Subject: Guided air cylinder, 255 mm stroke

We supply motion components to machine builders, who fit them into assembly and packing machines. They keep asking for a slim guided pneumatic cylinder that lifts, presses or transfers a part without letting the tooling turn. We expect to sell about 1,000 a year at a mid-range price, so cost matters, but not at the expense of life.

The stroke is 255 mm at 200 mm/s. It must raise or lower 7 kg in line with the stroke on 5.5 bar, and withstand 10 bar. Some customers lay it flat. Then it must carry 10 N across the stroke at full reach for ten million double strokes, with no more than 1 mm of sag at the tooling face. Unloaded, the tooling may turn by half a degree either way at most.

Retracted, it must fit within 420 x 110 x 35 mm and weigh no more than 1.4 kg. The fixed part takes two M5 screws 40 mm apart, with two 4 mm dowels 68 mm apart in a row 22 mm behind them, or DIN 508 M5 T-nuts in two rows 40 mm apart. The tooling face needs four M5 threads on 40 x 18 mm and two 4 mm dowel holes 40 mm apart. Ports are 1/8 NPTF, both on one side. Air is dry and filtered to 40 microns.

Customers shorten the outward stroke themselves, and tune how softly each end arrives with the unit bolted down. They add their own reed switches to detect both ends. Halls run from -10 to 60 °C and can be damp, so exposed sliding surfaces must not rust. A worn cylinder may be thrown away, but changing it must not disturb the guides.

Our own turning and milling shop will build it. Dedicated tooling must be simple enough to pay back at this volume, and fitters should not have to match parts to each other.

**Design reasoning**

**Two load cases that pull apart**

Upright, the slide carries 7 kg plus about 0.7 kg of its own moving parts: 7.7 x 9.81 = 76 N, all along the rod. Lying flat, it carries only 10 N, but at the end of a long overhang. The first case sizes the cylinder and the second sizes the guides. Ten million double strokes of 0.51 m are 5,100 km of running.

**A plate on two shafts, with the cylinder between them**

The block is bolted down. The rod pushes a tooling plate, and two shafts 68 mm apart carry the plate and stop it turning. The cylinder stands still, so its hoses don't flex, and there are no cables.

The front head sinks into a notch in the block, 25 mm behind the front face. Behind the 64 mm block, the cylinder would add 39 mm to the length and gain nothing.

| Choice | Taken | Alternative at the brief's limits | Why it loses |
|---|---|---|---|
| Block length | 64 mm | 128 mm, bushings spread | shafts end 426 mm from the plate face; about 1.55 kg |
| Shafts | 10 mm | 8 mm | 10 N alone gives 1.1 mm of sag |
| | | 12 mm | shafts add 0.19 kg, to 1.44 kg before larger bushings |
| Bearings | ball bushings | plain bushes | 0.1 mm of wear over a 58 mm base drops the plate 0.6 mm, on top of the bending |
| Bore | 19.05 mm | 15.9 mm | return force 92 N; the load takes 82 % of it |
| | | 25.4 mm | 78 % more air outward, for thrust that the load doesn't need |
| Tube ends | rolled into the caps | tie rods | four rods and their nuts, for a repair nobody asks for |

**Thrust**

The piston area is 285 mm². At 5.5 bar it gives 157 N out. The 6.35 mm rod leaves 253 mm² and 139 N for the return. The 76 N load uses 48 % and 54 %, and the rest overcomes seal friction and the back pressure of speed control. At 10 bar the thrust is 285 N.

Fully out, 262 mm of rod is free between bush and plate. With pinned ends it buckles at π² x 193,000 x 79.8 / 262² = 2.2 kN. At 10 bar the tube wall sees 1 x 19.05 / (2 x 0.795) = 12 MPa.

There is no brake, so a hanging load would drop when the air is lost. Slides for lifting are therefore to come with two pilot-operated check valves in the box, each with a hand-worked vent; the model doesn't have them yet. One screws straight into each port, so a burst hose can't drop a load that is held or on its way up. The instructions must warn the fitter to prop the load and let out the trapped air before anyone works under it, moves the collars or changes the cylinder.

**What 10 N does at full reach**

- The plate face stands 292.5 mm ahead of the front bushing's centre, and the two bushings on a shaft are 29 mm apart. Each front bushing takes 5 x 321.5 / 29 = 55 N, and about 73 N with the moving parts' own weight.
- A bushing rated at 372 N keeps 372 x 0.81 x 0.75 = 226 N when butted to its neighbour on a 55 HRC shaft. For 5,100 km against the 50 km rating, that falls to 226 / 102^(1/3) = 48 N. The mean over the stroke is an estimated 47 N. The 2 % left covers only the low end of the usual load factor, 1 to 1.5, so the life isn't shown. A somewhat longer block must spread the bushings.
- Sag from the 10 N is 0.47 mm. Own weight and 0.01 mm of bushing clearance add about 0.1 mm each.
- The same clearance lets the plate turn about 0.2° either way.

**Ending the stroke softly**

Retraction ends when the piston meets the rear cap. Extension ends when two urethane bumpers, backed by clamped collars, meet the block. The piston then has 1 mm left for the bumpers to give, which is an estimated 0.6 mm on landing, so the front head should take no blow. Moving the collars shortens the stroke.

Near each end an 8 mm sleeve enters a lip seal: about 5 mm before the end at the rear and 4 mm at the front. Trapped air then leaves past a needle valve. The needles sit 55° round from the ports, so a screwdriver reaches them with the block bolted down.

**One extruded section for all the mountings**

Two T-slots and two channels run the whole length of the block, which suits extrusion. A thousand blocks need only about 64 m of section plus saw cuts, but a single die saves milling four long slots in each. The channels sink the M5 heads. The notch narrows to 25 mm between the T-slots, which leaves 2 mm walls and keeps the slots whole.

| Piece | Material | Process | What that asks of the shape |
|---|---|---|---|
| Block | aluminium 6063-T6 | extruded, sawn, bored, anodised | constant section; both bores and the cylinder seat in one set-up |
| Tooling plate | aluminium 6061-T6 | milled, anodised | holes from two faces and one edge |
| Guide shafts | stainless 420 | turned, induction hardened, ground | one diameter throughout |
| Stop collars | steel 11SMnPb30 | turned, slit, blackened | screw across the slit |
| Bumpers | TPU | injection moulded | 1° draft, parted at the striking face |
| Cylinder tube | stainless 304 | cut from drawn tube, ends rolled | grooves in the caps |
| Front head, rear cap | aluminium 6061-T6 | turned, ported, anodised | common spigot, port and valve |
| Nose nut | steel 11SMnPb30 | turned, slotted, zinc plated | slots for a pronged socket |
| Piston rod, needles | stainless 303 | turned; rod ground | no flats on the rod |
| Piston, cushion sleeve | aluminium 6061-T6 | turned | sealing lands concentric with the pilot |

Bought parts are the four ball bushings and their wipers, the bronze rod bush, nitrile seals, a PTFE wear band, a rubber-bonded magnet ring for the reed switches, the rod's locknut, screws, port plugs and, still to be added for lifting, the two check valves.

**Putting it together without matching parts**

Bushings go into the block with retaining compound, and wipers follow once it has cured. The cylinder is built separately, its tube ends rolled last. It then slides into the notch from behind. A set screw on a flat keeps the ports facing away from the machine, and a ring nut in the front pocket pulls the head tight.

Each shaft seat in the plate has 0.03 mm of radial float, so the shafts settle in line with their bushings before their screws are tightened. A 3 mm key through the plate turns the rod in until a gauge fits the 3 mm gap. A locknut holds it there. The collars are set on a 255 mm gauge.

To change a cylinder, the locknut is slackened, the rod is turned out of the plate, the plate is drawn forward, and the ring nut and set screw are released. The cylinder leaves from the rear. The shafts stay in the plate, the bushings stay in the block, and the collars keep their setting.

**Verdict against the brief**

| Target | Verdict |
|---|---|
| 255 mm stroke, adjustable outward | met |
| 200 mm/s; soft, tunable ends | to be tested on air; tuning is missed at the outward end once the stroke is shortened by more than about 4 mm |
| 7 kg in line at 5.5 bar | met: 76 N against 139 N at worst |
| 10 bar | met in the tube, 12 MPa against a yield of about 205 MPa; rolled joints to be tested |
| 10 N across, ten million double strokes | to be tested once the bushings are spread: now 2 % in hand by calculation, and only with the load's centre at the plate's face |
| Sag 1 mm | met, about 0.7 mm |
| Turning 0.5° | met, about 0.2° |
| 420 x 110 x 35 mm | met as drawn, 376 x 98 x 31 mm; missed with port fittings or check valves, which need more than the 8.5 mm that the 35 mm leaves above each port, so the buyer must be asked whether they count; to be checked again with the longer block and shock absorbers |
| 1.4 kg | met, about 1.25 kg as drawn; the longer block, shock absorbers and check valves must share the other 0.15 kg |
| Mounting, tooling and port interfaces | met: M5 holes and T-slots 40 mm apart, dowels 68 mm apart and 22 mm behind; tooling M5 on 40 x 18 mm, dowels 40 mm apart; 1/8 NPTF on one side |
| Dry air, 40 microns | to be tested: the needles as drawn leave a gap of about 0.08 mm, twice the size of the dirt, and could clog when set finer; the seals' grease must still be chosen |
| Reed switches | to be tested; at the front the magnet stops 2 mm inside the block |
| -10 to 60 °C | to be tested: nitrile seals allow about -30 to 100 °C, but the bumpers give more when warm; how much of the 1 mm they use at 60 °C must be worked out |
| No rust on sliding surfaces | met, with a stainless 303 rod and 420 shafts; the blackened collars can still spot in damp air |
| Cylinder change | met, but tooling over the plate's centre must come off |
| No matching of parts | not shown: the shafts have float, but the rod has only 0.02 mm in its bush; tolerances from plate to head must be added up |
| Mid-range price; tooling that pays back | not costed; the tooling is one extrusion die, one two-part mould, and small rolling and staking tools; these, and all work beyond turning and milling, need prices |

**Weak spots still open**

- Held level at full reach, 7 kg would put 34.3 x 321.5 / 29 = 380 N on a front bushing, before own weight. That is outside the rating, so the instructions must forbid it.
- Retraction has no bumper, so a badly set needle lets the piston strike the rear cap hard. A bumper must be added there.
- Even with the check valves, a hanging load sinks as air leaks past the seals. How slowly is to be tested.
- On the way down, pilot air holds the check valve open, so a hose that bursts then can let the load run down fast. A fixed restrictor between port and valve must limit that speed, and the machine must keep people out from under it.
- The 3 mm gap can pinch a finger, and so can the bumpers as they close on the block, so the machine must guard both places; the buyer has yet to confirm this.

**To change before release, and not yet in the model below**

- Shortening the stroke by more than about 4 mm takes the front cushion out of play and leaves only the bumpers, which can't be tuned. The outward end needs a stop that can be tuned wherever the collars are set, such as adjustable shock absorbers, whose size and life have yet to be worked out.
- The longer block with its bushings spread, the bumper for retraction and, for lifting, the check valves with their restrictors must be added too.

design.py (build123d, millimetres) builds the pieces and their assembly, and ends with product, the parts list, where each made piece names the folder of its shop programs. Its other words: bodies: what moves as one, the first standing still; joins: how the copies of a body hold; joints: a tree, each at 0 in the pose drawn; flexible: thin and springy; stops: copies that meet at the end of a range; order: each copy with the way it comes from, and how far; show: about six seconds of the product at work; stands: false if it is held, hung or bolted down; mounted: what a wall, door or bench holds; set: formed after fitting; yearly: how many are made in a year; spec: the ratings, loads, sizes and flows of such a product; drives: what moves each axis; tools: tool points with their payload.

FILE: design.py
"""Guided pneumatic thrust slide: 19.05 bore, 255 stroke, two shafts in ball bushings."""

import math
from typing import NamedTuple

from build123d import *


class Tapped(NamedTuple):
    """A tapped hole: thread, tap drill, and the depth of each at full diameter."""

    d: float
    pitch: float
    drill: float
    depth: float
    drilled: float


class Socket(NamedTuple):
    """A broached hexagon socket: its key and depth, and the pilot hole that takes the chips."""

    key: float
    depth: float
    drill: float
    drilled: float


# The axis
STROKE = 255
OVERTRAVEL = 1  # left to the piston when the bumpers land
SHAFT_CENTRES = 68
SHAFT_XS = (-SHAFT_CENTRES / 2, SHAFT_CENTRES / 2)
GAP = 3  # plate to block, retracted
LEAD_IN = 0.5
EDGE_BREAK = 0.3
MOUTH = 0.2  # countersink of tapped and reamed holes
DRILL_POINT = 118

# Tooling plate
PLATE_W, PLATE_H, PLATE_T = 96, 29, 17
PLATE_CORNER = 1
SEAT_D, SEAT_DEPTH = 10.05, 5  # bored; pilots the shaft, with 0.03 of float to settle in line with its bushings
SCREW_HOLE_D, SCREW_SINK_D, SCREW_SINK_DEPTH = 5.5, 10, 5.5  # for ISO 4762 M5 at 5 N m: 120 MPa under the shaft's end
TOOL_PITCH_X, TOOL_PITCH_Y = 40, 18  # for tooling, or the block of a second slide
TOOL_HOLE = Tapped(5, 0.8, 4.2, PLATE_T, PLATE_T)  # M5
TOOL_SINK_D, TOOL_SINK_DEPTH = 7.5, 4.5  # for ISO 4762 M4 from behind
TOOL_HOLES = [(i * TOOL_PITCH_X / 2, j * TOOL_PITCH_Y / 2) for i in (-1, 1) for j in (-1, 1)]
DOWEL_D, DOWEL_DRILL, DOWEL_DEPTH, DOWEL_DRILLED = 4, 3.8, 4, 4.5  # +0.03/0 for ISO 2338 dowels
PLATE_DOWELS = [(i * TOOL_PITCH_X / 2, 0) for i in (-1, 1)]
ROD_HOLE = Tapped(6.35, 0.907, 5.5, PLATE_T, PLATE_T)  # 1/4-28 UNF
FLAG_HOLE = Tapped(2.5, 0.45, 2.05, 5, 6.5)  # for a sensor flag
FLAG_X, FLAG_ZS = 30.5, (8, 14)

# Block
BLOCK_W, BLOCK_H, BLOCK_L = 98, 31, 64
BLOCK_CORNER = 1
RIB_W, CHANNEL_W, CHANNEL_DEPTH, CHANNEL_CORNER = 29, 12, 6, 1
MOUNT_PITCH, MOUNT_D, MOUNT_Z = 40, 5.5, 16  # for ISO 4762 M5, heads sunk in the channels
SLOT_OPENING, SLOT_LIP, SLOT_W, SLOT_DEPTH = 6.2, 4.5, 11, 9  # for DIN 508 M5 T-nuts, foot 10 x 4, 8 high
SLOT_CORNER, SLOT_FLOOR_CORNER, SLOT_WALL = 0.5, 1, 2
NOTCH_W, NOTCH_Z, NOTCH_CORNER = 34, 25, 1
NOTCH_BACK_W = MOUNT_PITCH - SLOT_W - 2 * SLOT_WALL  # narrower between the T-slots, which stay whole from end to end
NOTCH_BACK_Y, NOTCH_BACK_R = BLOCK_H / 2 - SLOT_DEPTH, 8.5
BUSHING_BORE = 19.02  # H7 with room for retaining compound
WIPER_BORE, WIPER_L = 20, 3
NOSE_SEAT_D = 15.9
POCKET_W, POCKET_DEPTH, POCKET_CORNER = 23, 12, 6  # room for both nuts
BLOCK_DOWEL_Z = 38
SET_HOLE = Tapped(4, 0.7, 3.3, 9, 9)  # its screw keeps the ports facing forward
SENSOR_HOLE = Tapped(3, 0.5, 2.5, 3.5, 4.6)
SENSOR_XS, SENSOR_INSET = (FLAG_X, 44.5), 7
SENSOR_HOLES = [(x, SENSOR_INSET) for x in SENSOR_XS] + [(-x, BLOCK_L - SENSOR_INSET) for x in SENSOR_XS]
CLIP_HOLE = Tapped(3, 0.5, 2.5, 5, 7)  # one in each channel
CLIP_INSET = 3
CLIP_HOLES = [(-17.5, CLIP_INSET), (21, BLOCK_L - CLIP_INSET)]
FLANK_HOLE = Tapped(4, 0.7, 3.3, 6, 8)  # a pair in each flank
FLANK_PITCH, FLANK_INSET = 21, 16
FLANK_ZS = {-1: FLANK_INSET, 1: BLOCK_L - FLANK_INSET}

# Guide shafts and their stops
SHAFT_D, SHAFT_L = 9.99, 350  # 10 g6
SHAFT_HOLE = Tapped(5, 0.8, 4.2, 11, 13.5)
SHAFT_SOCKET = Socket(4, 4, 4.1, 5.5)  # in the tail; holds the shaft while its screw is turned
SHAFT_SOFT_L = 12  # the ends are not hardened; no ball runs there
BUSHING_D, BUSHING_BORE_D, BUSHING_L = 19, 10, 29  # LM10UU
COLLAR_D, COLLAR_BORE, COLLAR_L, COLLAR_SLIT = 24, 10, 9, 1.2
COLLAR_SCREW_X, COLLAR_SEAT = 8, 3.5  # screw from the axis, its head from the slit
COLLAR_SINK_D, COLLAR_CLEAR_D = 6, 3.4  # for ISO 4762 M3, class 12.9, tightened to 2 N m
COLLAR_HOLE = Tapped(3, 0.5, 2.5, COLLAR_D / 2, COLLAR_D / 2)
BUMPER_D, BUMPER_BORE, BUMPER_L, BUMPER_EDGE = 24, 9.4, 7, 1.5
DISH_D, DISH_DEPTH = 16, 0.8  # keeps the bumper off the lip of the wiper
DRAFT = 1
LEAN = math.tan(math.radians(DRAFT))

# Cylinder tube
BORE, TUBE_D, TUBE_L = 19.05, 20.64, 290
ROLL_D, ROLL_FLAT, ROLL_SLOPE = 17.4, 1.5, 1.5  # both ends are rolled into grooves of the caps
TUBE_LEAD, TUBE_LEAD_L = 0.4, 1.1  # 20 degree lead-in for the seals

# Both end caps, measured outward from the face that the piston meets
CAP_D = 22
SPIGOT_D, SPIGOT_L, SPIGOT_LEAD = 18.9, 8, 1
ROLL_DEPTH = (SPIGOT_D - ROLL_D) / 2
CAP_RING = (17, 1.2)  # O-ring, bore and cord
RING_ROOT_D, RING_Z, RING_W = 17.2, 1.8, 1.6
CHAMBER_D, CHAMBER_L, PASSAGE_D = 8.6, 8, 7.5
CUSHION_GROOVE_D, CUSHION_GROOVE_Z, CUSHION_GROOVE_W = 11, 1, 2.5
# Ports: 1/8-27 NPTF (ASME B1.20.3), 1:16, gauge plane on the body's crown; the thread ends at wrench-tight depth, 0.9 short of the rod
PORT, PORT_TAPER = Tapped(10.09, 0.941, 8.75, 6.9, 8.4), 1 / 16  # at the gauge plane, to the truncated Dryseal root
PORT_FACE_D, PORT_FACE_DEPTH = 12, 0.9  # spot face one turn deep, as PTF-SAE SHORT, so that the first thread is whole
PORT_MID = (PORT_FACE_DEPTH + PORT.depth) / 2
NEEDLE_TURN = 55  # from the port, so that a screwdriver reaches it with the slide bolted down
NEEDLE_WAY = Vector(0, -1, 0).rotate(Axis.Z, -NEEDLE_TURN)
NEEDLE_Z, NEEDLE_GLAND_D, NEEDLE_GLAND_L, ORIFICE_D = 11, 3.6, 3.5, 1
NEEDLE_HOLE = Tapped(3, 0.35, 2.65, 2.45, 3)  # under the gland
LIP_BORE, LIP_DEPTH = 2.8, 0.75  # the gland's mouth is staked over the needle, and stops it 2.5 turns from shut
STAKE_D, STAKE_DEPTH = 5.2, 0.3  # the staking punch's imprint
BYPASS_D, BYPASS_R, BYPASS_TILT, BYPASS_L = 1.4, 7.6, 12, 10.8
BYPASS_WAY = Vector(0, 0, math.cos(math.radians(BYPASS_TILT))) - NEEDLE_WAY * math.sin(math.radians(BYPASS_TILT))

# Rear cap
CAP_L = SPIGOT_L + 22
CAP_PORT_Z = SPIGOT_L + 14
CAP_PASSAGE_L = 25.5

# Front head
HEAD_L = SPIGOT_L + 19
HEAD_PORT_Z = SPIGOT_L + 8.5
NOSE_D, NOSE_PITCH, NOSE_L = 15.85, 1.411, 23  # 5/8-18 UNF
NOSE_THREAD_L, RELIEF_D, RELIEF_W = 10.5, 13.9, 2.2
NOSE_END = HEAD_L + NOSE_L
NOSE_FLAT_R, NOSE_FLAT_W = 7.2, 5  # for the set screw
NOSE_FLAT_Z = HEAD_L + NOTCH_Z - MOUNT_Z
BUSH_SEAT_D, BUSH_SEAT_L = 11.11, 18  # H7; the bush is sunk clear of the rod's thread
BUSH_D, BUSH_BORE, BUSH_L = 11.15, 6.39, 15.9  # 1/4 x 7/16 x 5/8 inch, sized to this bore after pressing
GLAND_D, GLAND_L = 9.53, 3.6  # for a 1/4 x 3/8 inch U-cup
NUT_D, NUT_L, NUT_SLOT_W, NUT_SLOT_DEPTH = 21.5, 9.5, 3, 2  # as high as a standard 5/8-18 mounting nut

# Cushion needle, measured from its tip
NEEDLE_TIP_R = 4  # from the cylinder's axis, 0.7 of a turn open
NEEDLE_TIP_D, NEEDLE_CONE_D, NEEDLE_CONE_L = 0.5, 1.5, 1.5
NEEDLE_GROOVE_Z, NEEDLE_GROOVE_W = 3.8, 1.3  # its O-ring is still 1 under the lip when fully open
NEEDLE_HEAD_Z = NEEDLE_GROOVE_Z + NEEDLE_GROOVE_W
NEEDLE_HEAD_D, NEEDLE_HEAD_L, NEEDLE_STEM_D = 3.5, 0.5, 2.6
NEEDLE_L, NEEDLE_SLOT_W, NEEDLE_SLOT_DEPTH = 6.9, 1, 0.8
NEEDLE_RING = (2, 1)

# Piston, its grooves measured from the middle
PISTON_D, PISTON_L = 18.6, TUBE_L - 2 * SPIGOT_L - STROKE - OVERTRAVEL
BOSS_D, BOSS_L = 12.5, 0.4  # lets the air under the piston at either end
CUP_ROOT_D, CUP_GROOVE_Z, CUP_GROOVE_W, CUP_L = 12.7, 3.7, 3.5, 3.2  # for 1/2 x 3/4 inch U-cups
BAND_ROOT_D, BAND_GROOVE_W, BAND_D, BAND_L = 16.9, 5.2, 18.9, 5
MAGNET_ROOT_D, MAGNET_GROOVE_W, MAGNET_D, MAGNET_L = 12, 3.2, 16.6, 3
SLEEVE_D, SLEEVE_L, SLEEVE_TIP_D, SLEEVE_TAPER_L = 8, 8, 7, 1.5  # the front cushion's sleeve, and the piston's own spigot for the rear one
PISTON_HOLE = Tapped(5, 0.8, 4.2, 15.3, 17)  # blind, so no air passes through the piston
PILOT_D, PILOT_L = 5.2, 6  # reamed H7 in the hole's mouth and through the sleeve
PISTON_SOCKET = Socket(4, 4, 4.1, 5)  # in the spigot; the piston is tightened on the rod to 1.5 N m

# Piston rod
ROD_D, ROD_IN_PLATE, ROD_THREAD_L = 6.35, 12, 17.5
ROD_SOCKET = Socket(3, 3.5, 3.1, 4.5)  # a key reaches it through the plate, so the rod needs no flats
STUD_D, STUD_L, STUD_THREAD_L = PILOT_D - 0.02, SLEEVE_L + 14, 9.5  # M5 at its end, plain where it centres sleeve and piston
STUD_RELIEF_D, STUD_RELIEF_W = 4.8, 1
CENTRE_ANGLE, CENTRE_DEPTH = 60, 1.5  # centre hole in the stud
LOCKNUT_FLATS, LOCKNUT_L = 11.1, 4

# Screws
SHAFT_SCREW_L, COLLAR_SCREW_L, SET_SCREW_L = 16, 8, 5

# Heights above the plate's face, retracted
BLOCK_Z = PLATE_T + GAP
SHAFT_Z = PLATE_T - SEAT_DEPTH
BUMPER_Z = BLOCK_Z + BLOCK_L + STROKE
COLLAR_Z = BUMPER_Z + BUMPER_L + COLLAR_L / 2
HEAD_Z = BLOCK_Z + NOTCH_Z + HEAD_L
TUBE_Z = HEAD_Z - SPIGOT_L
CAP_Z = TUBE_Z + TUBE_L - SPIGOT_L
PISTON_Z = CAP_Z - PISTON_L / 2
ROD_Z = PLATE_T - ROD_IN_PLATE
ROD_L = CAP_Z - PISTON_L - SLEEVE_L + STUD_L - ROD_Z

ON_BASE = (Align.CENTER, Align.CENTER, Align.MIN)


def half_section(points):
    """A closed outline of (radius, z), to be revolved about Z."""
    with BuildSketch(Plane.XZ) as outline:
        Polygon(*points, align=None)
    return outline.sketch


def ring_section(bore, d, z0, z1):
    return half_section([(bore / 2, z0), (d / 2, z0), (d / 2, z1), (bore / 2, z1)])


def point_length(d):
    """How far a twist drill's point runs ahead of its full diameter."""
    return d / 2 / math.tan(math.radians(DRILL_POINT / 2))


def stepped_hole(d, depth, drill, drilled, point=0, mouth=MOUTH):
    """The room of a hole that goes down from z = 0: countersink, finished size, drilled size, point."""
    points = [(0, 0), (d / 2 + mouth, 0), (d / 2, -mouth), (d / 2, -depth), (drill / 2, -depth), (drill / 2, -drilled), (0, -drilled - point)]
    with BuildPart() as room:
        revolve(half_section(list(dict.fromkeys(points))), axis=Axis.Z)
    return room.part


def tapped_hole(hole):
    return stepped_hole(hole.d, hole.depth, hole.drill, hole.drilled, point_length(hole.drill))


def dowel_hole():
    return stepped_hole(DOWEL_D, DOWEL_DEPTH, DOWEL_DRILL, DOWEL_DRILLED)


def seat(d, depth):
    return stepped_hole(d, depth, d, depth, mouth=LEAD_IN)


def hex_socket(socket):
    """The room of a socket that goes down from z = 0."""
    pilot = stepped_hole(socket.drill, socket.drilled, socket.drill, socket.drilled, point_length(socket.drill), EDGE_BREAK)
    with BuildPart() as room:
        with BuildSketch():
            RegularPolygon(socket.key / 2, 6, major_radius=False)
        extrude(amount=-socket.depth)
        add(pilot)
    return room.part


def facing(way, *points):
    """Places on a face whose outward direction is way."""
    return [Plane(origin=point, z_dir=way).location for point in points]


def block_outline():
    """The corners (x, y, radius) of the extruded section: channels on the port side, T-slots on the other."""
    w, h, slot = BLOCK_W / 2, BLOCK_H / 2, MOUNT_PITCH / 2
    rib, floor = RIB_W / 2, CHANNEL_DEPTH - h
    channel = [(rib, -h, BLOCK_CORNER), (rib, floor, CHANNEL_CORNER), (rib + CHANNEL_W, floor, CHANNEL_CORNER), (rib + CHANNEL_W, -h, BLOCK_CORNER)]
    flank = [(SLOT_OPENING / 2, h, SLOT_CORNER), (SLOT_OPENING / 2, h - SLOT_LIP, SLOT_CORNER), (SLOT_W / 2, h - SLOT_LIP, SLOT_CORNER), (SLOT_W / 2, h - SLOT_DEPTH, SLOT_FLOOR_CORNER)]
    t_slot = [(slot + x, y, r) for x, y, r in flank] + [(slot - x, y, r) for x, y, r in reversed(flank)]
    right = [*channel, (w, -h, BLOCK_CORNER), (w, h, BLOCK_CORNER), *t_slot]
    return right + [(-x, y, r) for x, y, r in reversed(right)]


def notch_front():
    """The wide part of the cylinder's notch, open toward the port side."""
    with BuildPart() as room:
        with BuildSketch(Plane.XY.offset(NOTCH_Z)):
            with Locations((0, NOTCH_BACK_Y)):
                RectangleRounded(NOTCH_W, 2 * BLOCK_H, NOTCH_BACK_R, align=(Align.CENTER, Align.MAX))
        extrude(amount=BLOCK_L)
        fillet(room.edges().group_by(Axis.Z)[0], NOTCH_CORNER)
    return room.part


def make_block():
    front, floor = -BLOCK_H / 2, CHANNEL_DEPTH - BLOCK_H / 2
    wiper_seat, nose_seat, dowel = seat(WIPER_BORE, WIPER_L), seat(NOSE_SEAT_D, NOTCH_Z), dowel_hole()
    notch = notch_front()
    set_hole, sensor_hole, clip_hole, flank_hole = map(tapped_hole, (SET_HOLE, SENSOR_HOLE, CLIP_HOLE, FLANK_HOLE))
    with BuildPart() as block:
        with BuildSketch() as section:
            Polygon(*[(x, y) for x, y, _ in block_outline()], align=None)
            for x, y, radius in block_outline():
                fillet(section.vertices().sort_by_distance((x, y, 0))[0], radius)
            with Locations(*[(x, 0) for x in SHAFT_XS]):
                Circle(BUSHING_BORE / 2, mode=Mode.SUBTRACT)
        extrude(amount=BLOCK_L)
        # Notch and seat for the cylinder, pocket for its nut
        with BuildSketch(Plane.XZ):
            with Locations((0, NOTCH_Z + BLOCK_L / 2)):
                RectangleRounded(NOTCH_BACK_W, BLOCK_L, NOTCH_CORNER)
        extrude(amount=BLOCK_H, both=True, mode=Mode.SUBTRACT)
        add(notch, mode=Mode.SUBTRACT)
        with Locations((0, 0, NOTCH_Z)):
            add(nose_seat, mode=Mode.SUBTRACT)
        with BuildSketch():
            RectangleRounded(POCKET_W, POCKET_W, POCKET_CORNER)
        extrude(amount=POCKET_DEPTH, mode=Mode.SUBTRACT)
        with Locations(*facing((0, -1, 0), (0, front, MOUNT_Z))):
            add(set_hole, mode=Mode.SUBTRACT)
        # Wiper seats in all four bore mouths
        with Locations(*facing((0, 0, -1), *[(x, 0, 0) for x in SHAFT_XS]), *[(x, 0, BLOCK_L) for x in SHAFT_XS]):
            add(wiper_seat, mode=Mode.SUBTRACT)
        # Mounting and dowel holes
        with Locations(*facing((0, -1, 0), *[(i * MOUNT_PITCH / 2, floor, MOUNT_Z) for i in (-1, 1)])):
            Hole(MOUNT_D / 2)
        with Locations(*facing((0, 1, 0), *[(x, -front, BLOCK_DOWEL_Z) for x in SHAFT_XS])):
            add(dowel, mode=Mode.SUBTRACT)
        # Tapped holes for sensors and their leads
        with Locations(*facing((0, -1, 0), *[(x, front, z) for x, z in SENSOR_HOLES])):
            add(sensor_hole, mode=Mode.SUBTRACT)
        with Locations(*facing((0, -1, 0), *[(x, floor, z) for x, z in CLIP_HOLES])):
            add(clip_hole, mode=Mode.SUBTRACT)
        for side, z in FLANK_ZS.items():
            with Locations(*facing((side, 0, 0), *[(side * BLOCK_W / 2, j * FLANK_PITCH / 2, z) for j in (-1, 1)])):
                add(flank_hole, mode=Mode.SUBTRACT)
    return block.part


def make_tooling_plate():
    shaft_seat, dowel, flag_hole = seat(SEAT_D, SEAT_DEPTH), dowel_hole(), tapped_hole(FLAG_HOLE)
    rod_hole = seat(ROD_HOLE.d, ROD_HOLE.depth)
    tool_hole = stepped_hole(TOOL_HOLE.d, TOOL_HOLE.depth, TOOL_HOLE.d, TOOL_HOLE.depth)
    with BuildPart() as plate:
        with BuildSketch():
            RectangleRounded(PLATE_W, PLATE_H, PLATE_CORNER)
        extrude(amount=PLATE_T)
        chamfer(plate.edges().filter_by(Plane.XY), LEAD_IN)
        # Shaft screws from the face, shaft seats and the rod's thread from behind
        with Locations(*facing((0, 0, -1), *[(x, 0, 0) for x in SHAFT_XS])):
            CounterBoreHole(SCREW_HOLE_D / 2, SCREW_SINK_D / 2, SCREW_SINK_DEPTH)
        with Locations(*[(x, 0, PLATE_T) for x in SHAFT_XS]):
            add(shaft_seat, mode=Mode.SUBTRACT)
        with Locations((0, 0, PLATE_T)):
            add(rod_hole, mode=Mode.SUBTRACT)
        # Tooling pattern
        with Locations(*facing((0, 0, -1), *[(x, y, 0) for x, y in TOOL_HOLES])):
            add(tool_hole, mode=Mode.SUBTRACT)
        with Locations(*[(x, y, PLATE_T) for x, y in TOOL_HOLES]):
            Hole(TOOL_SINK_D / 2, TOOL_SINK_DEPTH)
        with Locations(*facing((0, 0, -1), *[(x, y, 0) for x, y in PLATE_DOWELS])):
            add(dowel, mode=Mode.SUBTRACT)
        with Locations(*facing((0, -1, 0), *[(FLAG_X, -PLATE_H / 2, z) for z in FLAG_ZS])):
            add(flag_hole, mode=Mode.SUBTRACT)
    return plate.part


def make_guide_shaft():
    screw_hole, socket = tapped_hole(SHAFT_HOLE), hex_socket(SHAFT_SOCKET)
    with BuildPart() as shaft:
        Cylinder(SHAFT_D / 2, SHAFT_L, align=ON_BASE)
        chamfer(shaft.edges().group_by(Axis.Z)[0], EDGE_BREAK)
        chamfer(shaft.edges().group_by(Axis.Z)[-1], LEAD_IN)
        with Locations(*facing((0, 0, -1), (0, 0, 0))):
            add(screw_hole, mode=Mode.SUBTRACT)
        with Locations((0, 0, SHAFT_L)):
            add(socket, mode=Mode.SUBTRACT)
    return shaft.part


def make_stop_collar():
    with BuildPart() as collar:
        Cylinder(COLLAR_D / 2, COLLAR_L)
        Hole(COLLAR_BORE / 2)
        chamfer(collar.edges().filter_by(GeomType.CIRCLE), EDGE_BREAK)
        # Clamp screw: counterbore and clearance before the slit, thread behind it
        for d, start, length in ((COLLAR_SINK_D, COLLAR_SEAT, COLLAR_D), (COLLAR_CLEAR_D, 0, COLLAR_D), (COLLAR_HOLE.d, 0, -COLLAR_HOLE.depth)):
            with BuildSketch(Plane.XZ.offset(start)):
                with Locations((COLLAR_SCREW_X, 0)):
                    Circle(d / 2)
            extrude(amount=length, mode=Mode.SUBTRACT)
        Box(COLLAR_D, COLLAR_SLIT, COLLAR_D, align=(Align.MIN, Align.CENTER, Align.CENTER), mode=Mode.SUBTRACT)
    return collar.part


def bumper_inside():
    """From the back to the striking face: the bore that grips the shaft, then the dish."""
    bore = BUMPER_BORE / 2
    return [(bore, BUMPER_L), (bore + (BUMPER_L - DISH_DEPTH) * LEAN, DISH_DEPTH), (DISH_D / 2 - DISH_DEPTH, DISH_DEPTH), (DISH_D / 2, 0)]


def make_bumper():
    r = BUMPER_D / 2
    with BuildPart() as bumper:
        with BuildSketch(Plane.XZ) as section:
            Polygon(*bumper_inside(), (r, 0), (r - BUMPER_L * LEAN, BUMPER_L), align=None)
            fillet(section.vertices().sort_by_distance((r, BUMPER_L, 0))[0], BUMPER_EDGE)
        revolve(axis=Axis.Z)
    return bumper.part


def make_cylinder_tube():
    root, wall = ROLL_D / 2, (TUBE_D - BORE) / 2
    bend = [(root, ROLL_FLAT), (BORE / 2, ROLL_FLAT + ROLL_SLOPE * (BORE / 2 - root) / ROLL_DEPTH)]
    end = [*reversed(bend), (root, TUBE_LEAD_L), (root + TUBE_LEAD, 0), (root + wall, 0), *[(r + wall, z) for r, z in bend]]
    with BuildPart() as tube:
        revolve(half_section(end + [(r, TUBE_L - z) for r, z in reversed(end)]), axis=Axis.Z)
    return tube.part


def spigot_profile():
    """The outside of either cap from its inner face to its body: lead-in, groove for the tube's end, shoulder."""
    r, root = SPIGOT_D / 2, ROLL_D / 2
    return [(r - LEAD_IN, 0), (r, SPIGOT_LEAD), (r, SPIGOT_L - ROLL_FLAT - ROLL_SLOPE), (root, SPIGOT_L - ROLL_FLAT), (root, SPIGOT_L), (CAP_D / 2 - EDGE_BREAK, SPIGOT_L), (CAP_D / 2, SPIGOT_L + EDGE_BREAK)]


def toward_needle(r, z):
    """A point of either cap in the plane of its needle and bypass."""
    return NEEDLE_WAY * r + Vector(0, 0, z)


def port_d(depth):
    """The major diameter of a port's taper thread, at a depth under the crown."""
    return PORT.d - depth * PORT_TAPER


def port_hole():
    """The room of a port, down from the crown: spot face, countersink, taper thread, tap drill."""
    face, drill, start = PORT_FACE_D / 2, PORT.drill / 2, PORT_FACE_DEPTH + EDGE_BREAK
    points = [(0, 0), (face, 0), (face, -PORT_FACE_DEPTH), (port_d(start) / 2 + EDGE_BREAK, -PORT_FACE_DEPTH), (port_d(start) / 2, -start),
              (port_d(PORT.depth) / 2, -PORT.depth), (drill, -PORT.depth), (drill, -PORT.drilled), (0, -PORT.drilled)]
    with BuildPart() as room:
        revolve(half_section(points), axis=Axis.Z)
    return room.part


def needle_gland(staked):
    """The room of a needle's gland, down from the crown: open as drilled, or with its mouth staked to a lip."""
    if not staked:
        return stepped_hole(NEEDLE_GLAND_D, NEEDLE_GLAND_L, NEEDLE_GLAND_D, NEEDLE_GLAND_L, mouth=EDGE_BREAK)
    with BuildPart() as room:
        for d, start, end in ((STAKE_D, 0, STAKE_DEPTH), (LIP_BORE, STAKE_DEPTH, LIP_DEPTH), (NEEDLE_GLAND_D, LIP_DEPTH, NEEDLE_GLAND_L)):
            revolve(ring_section(0, d, -end, -start), axis=Axis.Z)
    return room.part


def cap_passages(port_z, staked):
    """What is cut from either cap: seal grooves, cushion chamber, port, needle valve and bypass."""
    chamber = stepped_hole(CHAMBER_D, CHAMBER_L, CHAMBER_D, CHAMBER_L, mouth=EDGE_BREAK)
    port, gland = port_hole(), needle_gland(staked)
    needle = stepped_hole(NEEDLE_HOLE.d, NEEDLE_HOLE.depth, NEEDLE_HOLE.drill, NEEDLE_HOLE.drilled, mouth=0)
    with BuildPart() as room:
        revolve(ring_section(RING_ROOT_D, CAP_D, RING_Z, RING_Z + RING_W), axis=Axis.Z)
        revolve(ring_section(0, CUSHION_GROOVE_D, CUSHION_GROOVE_Z, CUSHION_GROOVE_Z + CUSHION_GROOVE_W), axis=Axis.Z)
        with Locations(*facing((0, 0, -1), (0, 0, 0))):
            add(chamber)
        with Locations(*facing((0, -1, 0), (0, -CAP_D / 2, port_z))):
            add(port)
        with Locations(*facing(NEEDLE_WAY, toward_needle(CAP_D / 2, NEEDLE_Z))):
            add(gland)
            with Locations((0, 0, -NEEDLE_GLAND_L)):
                add(needle)
        with Locations(*facing(NEEDLE_WAY, (0, 0, NEEDLE_Z))):
            Cylinder(ORIFICE_D / 2, CAP_D / 2, align=ON_BASE)
        with Locations(*facing(BYPASS_WAY, toward_needle(BYPASS_R, 0))):
            Cylinder(BYPASS_D / 2, 2 * BYPASS_L)
    return room.part


def make_rear_cap(staked=True):
    r, passages = CAP_D / 2, cap_passages(CAP_PORT_Z, staked)
    outside = [*spigot_profile(), (r, CAP_L - LEAD_IN), (r - LEAD_IN, CAP_L)]
    inside = [(0, CAP_L), (0, CAP_PASSAGE_L + point_length(PASSAGE_D)), (PASSAGE_D / 2, CAP_PASSAGE_L), (PASSAGE_D / 2, 0)]
    with BuildPart() as cap:
        revolve(half_section(outside + inside), axis=Axis.Z)
        add(passages, mode=Mode.SUBTRACT)
    return cap.part


def nose_bore():
    """From the end of the nose inward: the bush's seat and the seal's gland, each with a lead-in."""
    bush, gland, bush_z = BUSH_SEAT_D / 2, GLAND_D / 2, NOSE_END - BUSH_SEAT_L
    return [(bush + EDGE_BREAK, NOSE_END), (bush, NOSE_END - LEAD_IN), (bush, bush_z), (gland + EDGE_BREAK, bush_z), (gland, bush_z - LEAD_IN), (gland, bush_z - GLAND_L)]


def make_front_head(staked=True):
    r, nose, passages = CAP_D / 2, NOSE_D / 2, cap_passages(HEAD_PORT_Z, staked)
    thread_z, start = NOSE_END - NOSE_THREAD_L, (NOSE_D - RELIEF_D) / 2
    outside = [*spigot_profile(), (r, HEAD_L - LEAD_IN), (r - LEAD_IN, HEAD_L), (nose, HEAD_L), (nose, NOSE_END - start), (nose - start, NOSE_END)]
    inside = [*nose_bore(), (PASSAGE_D / 2, NOSE_END - BUSH_SEAT_L - GLAND_L), (PASSAGE_D / 2, 0)]
    with BuildPart() as head:
        revolve(half_section(outside + inside), axis=Axis.Z)
        revolve(ring_section(RELIEF_D, CAP_D, thread_z - RELIEF_W, thread_z), axis=Axis.Z, mode=Mode.SUBTRACT)
        add(passages, mode=Mode.SUBTRACT)
        with Locations((0, -NOSE_FLAT_R, NOSE_FLAT_Z)):
            Box(CAP_D, CAP_D, NOSE_FLAT_W, align=(Align.CENTER, Align.MAX, Align.CENTER), mode=Mode.SUBTRACT)
    return head.part


def make_nose_nut():
    with BuildPart() as nut:
        Cylinder(NUT_D / 2, NUT_L, align=ON_BASE)
        Hole(NOSE_D / 2)
        chamfer(nut.edges().filter_by(GeomType.CIRCLE), EDGE_BREAK)
        # Four slots for a pronged socket
        with BuildSketch(Plane.XY.offset(NUT_L)):
            with PolarLocations(NUT_D / 2, 4):
                Rectangle(NUT_D / 2, NUT_SLOT_W)
        extrude(amount=-NUT_SLOT_DEPTH, mode=Mode.SUBTRACT)
    return nut.part


def needle_profile():
    """From the tip: cone, thread, and the head that meets the staked lip."""
    shank, head = NEEDLE_HOLE.d / 2, NEEDLE_HEAD_D / 2
    return [(NEEDLE_TIP_D / 2, 0), (NEEDLE_CONE_D / 2, NEEDLE_CONE_L), (shank - MOUTH, NEEDLE_CONE_L), (shank, NEEDLE_CONE_L + MOUTH),
            (shank, NEEDLE_HEAD_Z), (head, NEEDLE_HEAD_Z), (head, NEEDLE_HEAD_Z + NEEDLE_HEAD_L)]


def make_cushion_needle():
    stem = NEEDLE_STEM_D / 2
    with BuildPart() as needle:
        revolve(half_section([(0, 0), *needle_profile(), (stem, NEEDLE_HEAD_Z + NEEDLE_HEAD_L), (stem, NEEDLE_L), (0, NEEDLE_L)]), axis=Axis.Z)
        revolve(ring_section(NEEDLE_RING[0], NEEDLE_GLAND_D, NEEDLE_GROOVE_Z, NEEDLE_HEAD_Z), axis=Axis.Z, mode=Mode.SUBTRACT)
        with Locations((0, 0, NEEDLE_L)):
            Box(NEEDLE_GLAND_D, NEEDLE_SLOT_W, 2 * NEEDLE_SLOT_DEPTH, mode=Mode.SUBTRACT)
    return needle.part


def piston_grooves():
    """Root diameter, start and end of each groove: two cups, wear band, magnet."""
    return [(CUP_ROOT_D, -CUP_GROOVE_Z - CUP_GROOVE_W, -CUP_GROOVE_Z), (CUP_ROOT_D, CUP_GROOVE_Z, CUP_GROOVE_Z + CUP_GROOVE_W),
            (BAND_ROOT_D, -BAND_GROOVE_W / 2, BAND_GROOVE_W / 2), (MAGNET_ROOT_D, -MAGNET_GROOVE_W / 2, MAGNET_GROOVE_W / 2)]


def sleeve_profile(z):
    """From its tip to its foot at z: the taper and the face that a cushion seal runs on."""
    return [(SLEEVE_TIP_D / 2, z + SLEEVE_L), (SLEEVE_D / 2, z + SLEEVE_L - SLEEVE_TAPER_L), (SLEEVE_D / 2, z)]


def make_piston():
    end, stud_hole, socket = PISTON_L / 2, tapped_hole(PISTON_HOLE), hex_socket(PISTON_SOCKET)
    pilot = stepped_hole(PILOT_D, PILOT_L, PILOT_D - 0.2, PILOT_L + 0.5, mouth=EDGE_BREAK)
    with BuildPart() as piston:
        Cylinder(PISTON_D / 2, PISTON_L - 2 * BOSS_L)
        chamfer(piston.edges().filter_by(GeomType.CIRCLE), EDGE_BREAK)
        Cylinder(BOSS_D / 2, PISTON_L)
        revolve(half_section([(0, end), (0, end + SLEEVE_L), *sleeve_profile(end)]), axis=Axis.Z)
        for root, z0, z1 in piston_grooves():
            revolve(ring_section(root, BORE, z0, z1), axis=Axis.Z, mode=Mode.SUBTRACT)
        with Locations(*facing((0, 0, -1), (0, 0, -end))):
            add(stud_hole, mode=Mode.SUBTRACT)
            add(pilot, mode=Mode.SUBTRACT)
        with Locations((0, 0, end + SLEEVE_L)):
            add(socket, mode=Mode.SUBTRACT)
    return piston.part


def make_cushion_sleeve():
    bore = PILOT_D / 2
    with BuildPart() as sleeve:
        revolve(half_section([*sleeve_profile(0), (bore + EDGE_BREAK, 0), (bore, EDGE_BREAK), (bore, SLEEVE_L)]), axis=Axis.Z)
    return sleeve.part


def stud_profile():
    """From the rod's inner end to its shoulder: thread, lead-in, plain pilot."""
    crest, run_out = PISTON_HOLE.d / 2, ROD_L - STUD_THREAD_L - LEAD_IN
    return [(crest - LEAD_IN, ROD_L), (crest, ROD_L - LEAD_IN), (crest, run_out), (STUD_D / 2, run_out - EDGE_BREAK), (STUD_D / 2, ROD_L - STUD_L)]


def make_piston_rod():
    r, shoulder, socket = ROD_D / 2, ROD_L - STUD_L, hex_socket(ROD_SOCKET)
    centre = CENTRE_DEPTH * math.tan(math.radians(CENTRE_ANGLE / 2))
    profile = [(0, 0), (r - LEAD_IN, 0), (r, LEAD_IN), (r, shoulder), *reversed(stud_profile()), (centre, ROD_L), (0, ROD_L - CENTRE_DEPTH)]
    with BuildPart() as rod:
        revolve(half_section(profile), axis=Axis.Z)
        revolve(ring_section(STUD_RELIEF_D, ROD_D, shoulder, shoulder + STUD_RELIEF_W), axis=Axis.Z, mode=Mode.SUBTRACT)
        with Locations(*facing((0, 0, -1), (0, 0, 0))):
            add(socket, mode=Mode.SUBTRACT)
    return rod.part


# Bought parts


def make_ball_bushing():
    groove_d, groove_w, groove_inset = 18, 1.3, 3.5
    with BuildPart() as bushing:
        Cylinder(BUSHING_D / 2, BUSHING_L, align=ON_BASE)
        Hole(BUSHING_BORE_D / 2)
        chamfer(bushing.edges().filter_by(GeomType.CIRCLE), LEAD_IN)
        for z in (groove_inset, BUSHING_L - groove_inset - groove_w):
            revolve(ring_section(groove_d, WIPER_BORE, z, z + groove_w), axis=Axis.Z, mode=Mode.SUBTRACT)
    return bushing.part


def make_shaft_wiper():
    """A steel case under 0.5 of rubber, which the press allowance of ISO 6194 squeezes by a quarter."""
    case, lip, r = WIPER_BORE / 2 + 0.12, BUSHING_BORE_D / 2 - 0.2, BUSHING_BORE_D / 2
    profile = [(r + 2.5, 0), (case - EDGE_BREAK, 0), (case, EDGE_BREAK), (case, WIPER_L), (r + 2, WIPER_L), (r + 1.5, WIPER_L - 0.8), (r + 0.5, WIPER_L), (lip, WIPER_L - 0.3),
               (r + 1, WIPER_L - 1.8), (r + 2.5, WIPER_L - 1.8)]
    with BuildPart() as wiper:
        revolve(half_section(profile), axis=Axis.Z)
    return wiper.part


def u_cup(bore, d, length, flare):
    """A lip seal for a gland from bore to d, heel on z = 0; both lips stand flare into what they seal on."""
    ri, ro, w = bore / 2, d / 2, (d - bore) / 2
    profile = [(ri + 0.05, 0), (ro - 0.05, 0), (ro + flare, 0.85 * length), (ro - 0.2 * w, length), (ro - 0.4 * w, 0.45 * length),
               (ri + 0.4 * w, 0.45 * length), (ri + 0.2 * w, length), (ri - flare, 0.85 * length)]
    with BuildPart() as cup:
        revolve(half_section(profile), axis=Axis.Z)
    return cup.part


def make_piston_cup():
    return u_cup(CUP_ROOT_D, BORE, CUP_L, 0.3)


def make_rod_seal():
    return u_cup(ROD_D, GLAND_D, CUP_L, 0.2)


def make_cushion_seal():
    return u_cup(SLEEVE_D, CUSHION_GROOVE_D, CUSHION_GROOVE_W - 0.2, 0.2)


def o_ring(bore, cord):
    with BuildPart() as ring:
        Torus((bore + cord) / 2, cord / 2)
    return ring.part


def make_cap_o_ring():
    return o_ring(*CAP_RING)


def make_needle_o_ring():
    return o_ring(*NEEDLE_RING)


def make_magnet_ring():
    with BuildPart() as magnet:
        Cylinder(MAGNET_D / 2, MAGNET_L)
        Hole(MAGNET_ROOT_D / 2)
        # Split, so that it opens over the piston; the wear band keeps it in
        with Locations((-MAGNET_D / 2, 0, 0)):
            Box(MAGNET_D / 2, 0.5, MAGNET_D, mode=Mode.SUBTRACT)
    return magnet.part


def make_wear_band():
    with BuildPart() as band:
        Cylinder(BAND_D / 2, BAND_L)
        Hole(BAND_ROOT_D / 2)
        with Locations((BAND_D / 2, 0, 0)):
            Box(BAND_L, 1, BAND_D, rotation=(30, 0, 0), mode=Mode.SUBTRACT)
    return band.part


def make_rod_bush():
    with BuildPart() as bush:
        Cylinder(BUSH_D / 2, BUSH_L, align=ON_BASE)
        Hole(BUSH_BORE / 2)
        chamfer(bush.edges().filter_by(GeomType.CIRCLE), EDGE_BREAK)
    return bush.part


def make_port_plug():
    """Keeps dirt out in transit; it is pulled by hand when the hoses go on."""
    grip, flange, inside, proud, wall = port_d(PORT_MID) / 2 + 0.045, 7, 5.5, 3, 0.8
    profile = [(0, -inside), (grip - 0.6, -inside), (grip, -PORT_MID), (grip, 0), (grip + 0.4, proud - wall), (flange, proud - wall), (flange, proud),
               (grip + 0.4 - wall, proud), (grip - wall, 0), (grip - 0.4 - wall, wall - inside), (0, wall - inside)]
    with BuildPart() as plug:
        revolve(half_section(profile), axis=Axis.Z)
    return plug.part


def make_rod_locknut():
    r, corner = LOCKNUT_FLATS / 2, LOCKNUT_FLATS / math.sqrt(3)
    bevel = (corner - r) * math.tan(math.radians(30))
    with BuildPart() as nut:
        with BuildSketch():
            RegularPolygon(corner, 6)
        extrude(amount=LOCKNUT_L)
        crown = [(ROD_D / 2, 0), (r - 0.1, 0), (corner + 0.1, bevel), (corner + 0.1, LOCKNUT_L - bevel), (r - 0.1, LOCKNUT_L), (ROD_D / 2, LOCKNUT_L)]
        revolve(half_section(crown), axis=Axis.Z, mode=Mode.INTERSECT)
    return nut.part


def socket_screw(d, length, head_d, key, socket, tip):
    """ISO 4762 with its head on z = 0, or without a head ISO 4026."""
    top = d if head_d else 0
    head = [(head_d / 2, 0), (head_d / 2, 0.9 * d), (0.45 * head_d, d)] if head_d else []
    with BuildPart() as screw:
        revolve(half_section([(0, -length), (d / 2 - tip, -length), (d / 2, tip - length), (d / 2, 0), *head, (0, top)]), axis=Axis.Z)
        with BuildSketch(Plane.XY.offset(top)):
            RegularPolygon(key / 2, 6, major_radius=False)
        extrude(amount=-socket, mode=Mode.SUBTRACT)
    return screw.part


def make_shaft_screw():
    return socket_screw(SHAFT_HOLE.d, SHAFT_SCREW_L, 8.5, 4, 2.75, 0.6)


def make_collar_screw():
    return socket_screw(COLLAR_HOLE.d, COLLAR_SCREW_L, 5.5, 2.5, 1.65, 0.36)


def make_set_screw():
    return socket_screw(SET_HOLE.d, SET_SCREW_L, 0, 2, 1.95, 0.48)

OVER = Rot(0, 180, 0)  # upside down, the port side still toward -y
TO_FRONT = Rot(90, 0, 0)
AT_HEAD, AT_CAP, AT_PISTON = Pos(0, 0, HEAD_Z) * OVER, Pos(0, 0, CAP_Z), Pos(0, 0, PISTON_Z)
AT_ENDS = (AT_HEAD, AT_CAP)
AT_PISTON_FACES = (AT_PISTON * OVER, AT_PISTON)
AT_COLLARS = (Pos(SHAFT_XS[0], 0, COLLAR_Z), Pos(SHAFT_XS[1], 0, COLLAR_Z) * OVER)
AT_NEEDLE = Rot(0, 0, -NEEDLE_TURN) * Pos(0, -NEEDLE_TIP_R, NEEDLE_Z) * TO_FRONT

if __name__ == "__main__":
    bushing, wiper, shaft, bumper, collar = make_ball_bushing(), make_shaft_wiper(), make_guide_shaft(), make_bumper(), make_stop_collar()
    shaft_screw, collar_screw, plug = make_shaft_screw(), make_collar_screw(), make_port_plug()
    needle, needle_ring, cap_ring, cushion_seal = make_cushion_needle(), make_needle_o_ring(), make_cap_o_ring(), make_cushion_seal()
    cup = make_piston_cup()
    assembly = Compound(children=[
        Pos(0, 0, BLOCK_Z) * make_block(),  # Block-1
        *[Pos(x, 0, BLOCK_Z + WIPER_L + k * BUSHING_L) * bushing for k in (0, 1) for x in SHAFT_XS],  # Ball bushing
        *[Pos(x, 0, BLOCK_Z + WIPER_L) * OVER * wiper for x in SHAFT_XS],  # Shaft wiper
        *[Pos(x, 0, BLOCK_Z + BLOCK_L - WIPER_L) * wiper for x in SHAFT_XS],  # Shaft wiper
        Pos(0, 0, TUBE_Z) * make_cylinder_tube(),  # Cylinder tube-1
        AT_HEAD * make_front_head(),  # Front head-1
        AT_CAP * make_rear_cap(),  # Rear cap-1
        AT_HEAD * Pos(0, 0, NOSE_END - BUSH_SEAT_L) * make_rod_bush(),  # Rod bush-1
        AT_HEAD * Pos(0, 0, NOSE_END - BUSH_SEAT_L) * OVER * make_rod_seal(),  # Rod seal-1
        *[end * Pos(0, 0, RING_Z + RING_W / 2) * cap_ring for end in AT_ENDS],  # Cap O-ring
        *[end * Pos(0, 0, CUSHION_GROOVE_Z + CUSHION_GROOVE_W) * OVER * cushion_seal for end in AT_ENDS],  # Cushion seal
        *[end * AT_NEEDLE * needle for end in AT_ENDS],  # Cushion needle
        *[end * AT_NEEDLE * Pos(0, 0, NEEDLE_GROOVE_Z + NEEDLE_GROOVE_W / 2) * needle_ring for end in AT_ENDS],  # Needle O-ring
        *[end * Pos(0, -CAP_D / 2, z) * TO_FRONT * plug for end, z in zip(AT_ENDS, (HEAD_PORT_Z, CAP_PORT_Z))],  # Port plug
        Pos(0, 0, BLOCK_Z + POCKET_DEPTH) * OVER * Rot(0, 0, 45) * make_nose_nut(),  # Nose nut-1
        Pos(0, -NOSE_FLAT_R - SET_SCREW_L, BLOCK_Z + MOUNT_Z) * TO_FRONT * make_set_screw(),  # Set screw-1
        Pos(0, 0, 0) * make_tooling_plate(),  # Tooling plate-1
        *[Pos(x, 0, SHAFT_Z) * shaft for x in SHAFT_XS],  # Guide shaft
        *[Pos(x, 0, SCREW_SINK_DEPTH) * OVER * shaft_screw for x in SHAFT_XS],  # Shaft screw
        *[Pos(x, 0, BUMPER_Z) * bumper for x in SHAFT_XS],  # Bumper
        *[place * collar for place in AT_COLLARS],  # Stop collar
        *[place * Pos(COLLAR_SCREW_X, -COLLAR_SEAT, 0) * TO_FRONT * collar_screw for place in AT_COLLARS],  # Collar screw
        Pos(0, 0, ROD_Z) * make_piston_rod(),  # Piston rod-1
        Pos(0, 0, PLATE_T) * make_rod_locknut(),  # Rod locknut-1
        AT_PISTON * make_piston(),  # Piston-1
        AT_PISTON * make_magnet_ring(),  # Magnet ring-1
        AT_PISTON * make_wear_band(),  # Wear band-1
        *[face * Pos(0, 0, CUP_GROOVE_Z) * cup for face in AT_PISTON_FACES],  # Piston cup
        AT_PISTON * OVER * Pos(0, 0, PISTON_L / 2) * make_cushion_sleeve(),  # Cushion sleeve-1
    ])


def thread(male, d, pitch, start, end):
    return {"male": male, "d": d, "pitch": pitch, "from": start, "to": end}


def copies(name, count):
    return [f"{name}-{k + 1}" for k in range(count)]


def put(names, way, travel):
    return {"put": [names] if isinstance(names, str) else names, "from": way, "travel": travel}


def cap_steps(k, inward):
    """Seals and needle of the front head (k = 1) or the rear cap (k = 2); the gland is staked once the needle is in."""
    way = (AT_ENDS[k - 1] * AT_NEEDLE).z_axis.direction
    return [put(f"Cushion seal-{k}", inward, 10), put(f"Cap O-ring-{k}", inward, 10),
            {"group": f"needle {k}", "steps": [{"put": [f"Cushion needle-{k}"]}, put(f"Needle O-ring-{k}", list(-way), 8)]}, put(f"@needle {k}", list(way), 15)]


UP, DOWN, FRONT = [0, 0, 1], [0, 0, -1], [0, -1, 0]
NITRILE = {"material": "rubber NBR", "finish": "black rubber"}
NEEDLE_THREAD = thread(False, NEEDLE_HOLE.d, NEEDLE_HOLE.pitch, *[list(toward_needle(CAP_D / 2 - NEEDLE_GLAND_L - depth, NEEDLE_Z)) for depth in (0, NEEDLE_HOLE.depth)])

# Supply: compressed air, filtered to 40 microns, 5.5 bar working and 10 bar at most, from the machine's 5/2 valve.
# Rear port extends (285 mm2), front port retracts (253 mm2); the machine's stop circuit dumps the supply.
# There is no electric rail, board or cable; reed switches for the piston's magnet are sold separately.
BAR, MOST_BAR, SPEED = 5.5, 10, 200
PISTON_AREA = math.pi * BORE**2 / 4
CLEAR_BORE = 2  # keeps the air under 20 m/s at full speed
THRUST, MOST_THRUST = (round(PISTON_AREA * bar / 10) for bar in (BAR, MOST_BAR))
PAYLOAD_KG = 7  # along the stroke only: lifted or lowered with half the thrust
SIDE_NEWTONS = 10  # most load across the shafts at full stroke, as when the slide lies level: ten million cycles, 0.5 of sag

product = {
    "name": "Guided pneumatic thrust slide, size 20, 255 mm stroke",
    "yearly": 1000,
    "pieces": {
        "Block": {"folder": "block", "material": "aluminium 6063-T6", "finish": "#eef0f2 anodised aluminium"},
        "Tooling plate": {"folder": "tooling_plate", "material": "aluminium 6061-T6", "finish": "anodised aluminium",
                          "threads": [thread(False, ROD_HOLE.d, ROD_HOLE.pitch, [0, 0, PLATE_T], [0, 0, 0])]},
        "Guide shaft": {"folder": "guide_shaft", "material": "stainless steel 420", "finish": "#909296 stainless steel"},
        "Stop collar": {"folder": "stop_collar", "material": "free-cutting steel 11SMnPb30", "finish": "blackened steel"},
        "Bumper": {"folder": "bumper", "material": "TPU", "finish": "black rubber"},
        "Cylinder tube": {"folder": "cylinder_tube", "material": "stainless steel 304", "finish": "stainless steel", "set": True},
        "Front head": {"folder": "front_head", "material": "aluminium 6061-T6", "finish": "anodised aluminium", "set": True,
                       "threads": [NEEDLE_THREAD, thread(True, NOSE_D, NOSE_PITCH, [0, 0, NOSE_END], [0, 0, NOSE_END - NOSE_THREAD_L])]},
        "Rear cap": {"folder": "rear_cap", "material": "aluminium 6061-T6", "finish": "anodised aluminium", "set": True, "threads": [NEEDLE_THREAD]},
        "Nose nut": {"folder": "nose_nut", "material": "free-cutting steel 11SMnPb30", "finish": "zinc steel",
                     "threads": [thread(False, NOSE_D, NOSE_PITCH, [0, 0, 0], [0, 0, NUT_L])]},
        "Cushion needle": {"folder": "cushion_needle", "material": "stainless steel 303", "finish": "stainless steel",
                           "threads": [thread(True, NEEDLE_HOLE.d, NEEDLE_HOLE.pitch, [0, 0, NEEDLE_CONE_L], [0, 0, NEEDLE_GROOVE_Z])]},
        "Piston rod": {"folder": "piston_rod", "material": "stainless steel 303", "finish": "stainless steel",
                       "threads": [thread(True, ROD_D, ROD_HOLE.pitch, [0, 0, 0], [0, 0, ROD_THREAD_L]), thread(True, PISTON_HOLE.d, PISTON_HOLE.pitch, [0, 0, ROD_L], [0, 0, ROD_L - STUD_THREAD_L])]},
        "Piston": {"folder": "piston", "material": "aluminium 6061-T6", "finish": "aluminium",
                   "threads": [thread(False, PISTON_HOLE.d, PISTON_HOLE.pitch, [0, 0, PILOT_L - PISTON_L / 2], [0, 0, PISTON_HOLE.depth - PISTON_L / 2])]},
        "Cushion sleeve": {"folder": "cushion_sleeve", "material": "aluminium 6061-T6", "finish": "aluminium"},
        "Ball bushing": {"bought": "linear ball bushing LM10UU 10 x 19 x 29", "material": "bearing steel 100Cr6", "finish": "steel", "grams": 30},
        "Shaft wiper": {"bought": "shaft wiper seal NBR 10 x 20 x 3", **NITRILE},
        "Rod bush": {"bought": "oil-filled sintered bronze sleeve bearing 1/4 x 7/16 x 5/8 inch", "material": "sintered bronze", "finish": "bronze"},
        "Rod seal": {"bought": "U-cup rod seal NBR 1/4 x 3/8 x 1/8 inch", **NITRILE},
        "Piston cup": {"bought": "U-cup piston seal NBR 1/2 x 3/4 x 1/8 inch", **NITRILE},
        "Cushion seal": {"bought": "cushion check seal NBR 8 x 11 x 2.3", **NITRILE},
        "Cap O-ring": {"bought": "ORING 17x1.2", **NITRILE},
        "Needle O-ring": {"bought": "ORING 2x1", **NITRILE},
        "Magnet ring": {"bought": "split rubber-bonded ferrite magnet ring 12 x 16.6 x 3", "material": "rubber NBR", "finish": "#4a3b33 plastic", "grams": 1.1},
        "Wear band": {"bought": "split PTFE guide ring 1 x 5 for a 3/4 inch bore", "material": "PTFE", "finish": "white plastic", "flexible": True},
        "Port plug": {"bought": "tapered shipping plug for 1/8 NPT", "material": "LDPE", "finish": "#3f63cf plastic"},
        "Rod locknut": {"bought": "hex jam nut 1/4-28 UNF, zinc plated", "material": "cold-heading steel C10C", "finish": "zinc steel",
                        "threads": [thread(False, ROD_D, ROD_HOLE.pitch, [0, 0, 0], [0, 0, LOCKNUT_L])]},
        "Shaft screw": {"bought": f"ISO4762 M5x{SHAFT_SCREW_L}"},
        "Collar screw": {"bought": f"ISO4762 M3x{COLLAR_SCREW_L}", "finish": "blackened steel"},
        "Set screw": {"bought": f"ISO4026 M4x{SET_SCREW_L}", "finish": "blackened steel"},
    },
    "bodies": {
        "body": ["Block-1"],
        "carriage": ["Tooling plate-1", *copies("Guide shaft", 2), *copies("Shaft screw", 2), *copies("Bumper", 2), *copies("Stop collar", 2), *copies("Collar screw", 2),
                     "Piston rod-1", "Rod locknut-1", "Piston-1", "Magnet ring-1", "Wear band-1", *copies("Piston cup", 2), "Cushion sleeve-1"],
    },
    "joins": [
        *[[name, "Block-1", "glue"] for name in copies("Ball bushing", 4)],  # retaining compound
        *[[name, "Block-1", "press"] for name in copies("Shaft wiper", 4)],
        ["Rod bush-1", "Front head-1", "press"],
        ["Cylinder tube-1", "Front head-1", "crimp"],
        ["Cylinder tube-1", "Rear cap-1", "crimp"],
        ["Port plug-1", "Front head-1", "press"],
        ["Port plug-2", "Rear cap-1", "press"],
        # Anaerobic compound locks the piston, which clamps the sleeve against the rod's shoulder
        *[[name, "Piston rod-1", "glue"] for name in ("Piston-1", "Cushion sleeve-1")],
        # Thread locker of medium strength, which a key undoes
        *[[f"Shaft screw-{k}", f"Guide shaft-{k}", "glue"] for k in (1, 2)],
        ["Nose nut-1", "Front head-1", "glue"],
        ["Set screw-1", "Block-1", "glue"],
        *[[f"Stop collar-{k}", f"Guide shaft-{k}", "clamp"] for k in (1, 2)],
        *[[f"Bumper-{k}", f"Guide shaft-{k}", "press"] for k in (1, 2)],
    ],
    "joints": [{"name": "stroke", "type": "slide", "on": "body", "moves": "carriage", "at": [0, 0, BLOCK_Z], "axis": DOWN, "range": [0, STROKE]}],
    "stops": [
        {"joint": "stroke", "at": 0, "between": ["Piston-1", "Rear cap-1"]},
        *[{"joint": "stroke", "at": STROKE, "between": [name, "Block-1"]} for name in copies("Bumper", 2)],
    ],
    # These forces hold for extension; retraction gives 139 N and 253 N
    "drives": [{"joint": "stroke", "by": ["Cylinder tube-1", "Piston-1"], "rated": THRUST, "peak": MOST_THRUST, "speed": SPEED, "brake": False}],
    "tools": [{"on": "Tooling plate-1", "at": [0, 0, 0], "payload_kg": PAYLOAD_KG}],
    "order": [
        {"put": ["Block-1"]},
        # Each bushing, packed with grease for life, goes in from its own end on a stepped mandrel that sets its depth; the wipers follow once the compound has cured
        put(["Ball bushing-3", "Ball bushing-4"], UP, 40),
        put(["Ball bushing-1", "Ball bushing-2"], DOWN, 40),
        put(["Shaft wiper-3", "Shaft wiper-4"], UP, 10),
        put(["Shaft wiper-1", "Shaft wiper-2"], DOWN, 10),
        {"group": "cylinder", "steps": [
            {"put": ["Front head-1"]},
            put("Rod seal-1", DOWN, 25),
            put("Rod bush-1", DOWN, 20),
            *cap_steps(1, UP),
            # Stud first, under a tapered cap of the rod's diameter, and from the seal's heel; the 1/4-28 thread never passes the seal
            put("Piston rod-1", DOWN, 330),
            put("Cushion sleeve-1", UP, 30),
            {"group": "piston", "steps": [{"put": ["Piston-1"]}, put("Magnet ring-1", UP, 25), put("Wear band-1", UP, 25), put("Piston cup-1", DOWN, 10), put("Piston cup-2", UP, 20)]},
            put("@piston", UP, 20),
            put("Cylinder tube-1", UP, 310),
            {"group": "cap", "steps": [{"put": ["Rear cap-1"]}, *cap_steps(2, DOWN)]},
            put("@cap", UP, 20)]},
        put("@cylinder", UP, 90),
        put("Set screw-1", FRONT, 15),
        put("Nose nut-1", DOWN, 35),
        put("Rod locknut-1", DOWN, 25),
        {"group": "carriage", "steps": [{"put": ["Tooling plate-1"]}, put(copies("Guide shaft", 2), UP, 10), put(copies("Shaft screw", 2), DOWN, 30)]},
        # A key through the plate then turns the rod in until the plate meets a gauge in the gap; shaft screws and locknut are tightened last
        put("@carriage", DOWN, 360),
        put(copies("Bumper", 2), UP, 30),
        put(copies("Stop collar", 2), UP, 20),  # set on a stroke gauge with the piston home, so the overtravel doesn't depend on the rod's depth
        put(copies("Collar screw", 2), FRONT, 20),
        put(copies("Port plug", 2), FRONT, 15),
    ],
    "show": [
        {"move": {"stroke": STROKE}, "seconds": 1.5}, {"move": {"stroke": STROKE}, "seconds": 0.3}, {"move": {"stroke": 0}, "seconds": 1.5},
        {"move": {"stroke": STROKE}, "seconds": 1.5}, {"move": {"stroke": 0}, "seconds": 1.5},
    ],
    # The block is bolted to a machine, whose guard covers the pinch points at plate and collars
    "stands": False,
    "mounted": ["Block-1"],
    "spec": {
        "size": [BLOCK_W, BLOCK_H, CAP_Z + CAP_L],
        "mates": [["Front head-1", "NPT 1/8"], ["Rear cap-1", "NPT 1/8"], ["Tooling plate-1", "M5"], ["Block-1", f"holes {MOUNT_PITCH}"]],
        "grams": 1220,
        "work": [{"drive": "stroke", "by": "fluid", "out": "stroke", "travel": STROKE, "newtons": round(PAYLOAD_KG * 9.81), "rated": THRUST}],
        "flows": [
            {"of": "air", "bar": MOST_BAR, "in": [0, -PASSAGE_D / 2, CAP_Z + CAP_PORT_Z], "out": [BORE / 3, 0, CAP_Z - SPIGOT_L], "open": {"stroke": STROKE / 2}, "bore": CLEAR_BORE},
            {"of": "air", "bar": MOST_BAR, "in": [0, -CHAMBER_D / 2, HEAD_Z - HEAD_PORT_Z], "out": [BORE / 3, 0, HEAD_Z + SPIGOT_L], "open": {"stroke": STROKE / 2}, "bore": CLEAR_BORE},
        ],
        "loads": [{"in": "Cylinder tube-1", "bar": MOST_BAR}, {"joint": "stroke", "newtons": MOST_THRUST}, {"on": "Tooling plate-1", "newtons": SIDE_NEWTONS, "way": FRONT, "at": [0, 0, 0]}],
    },
}
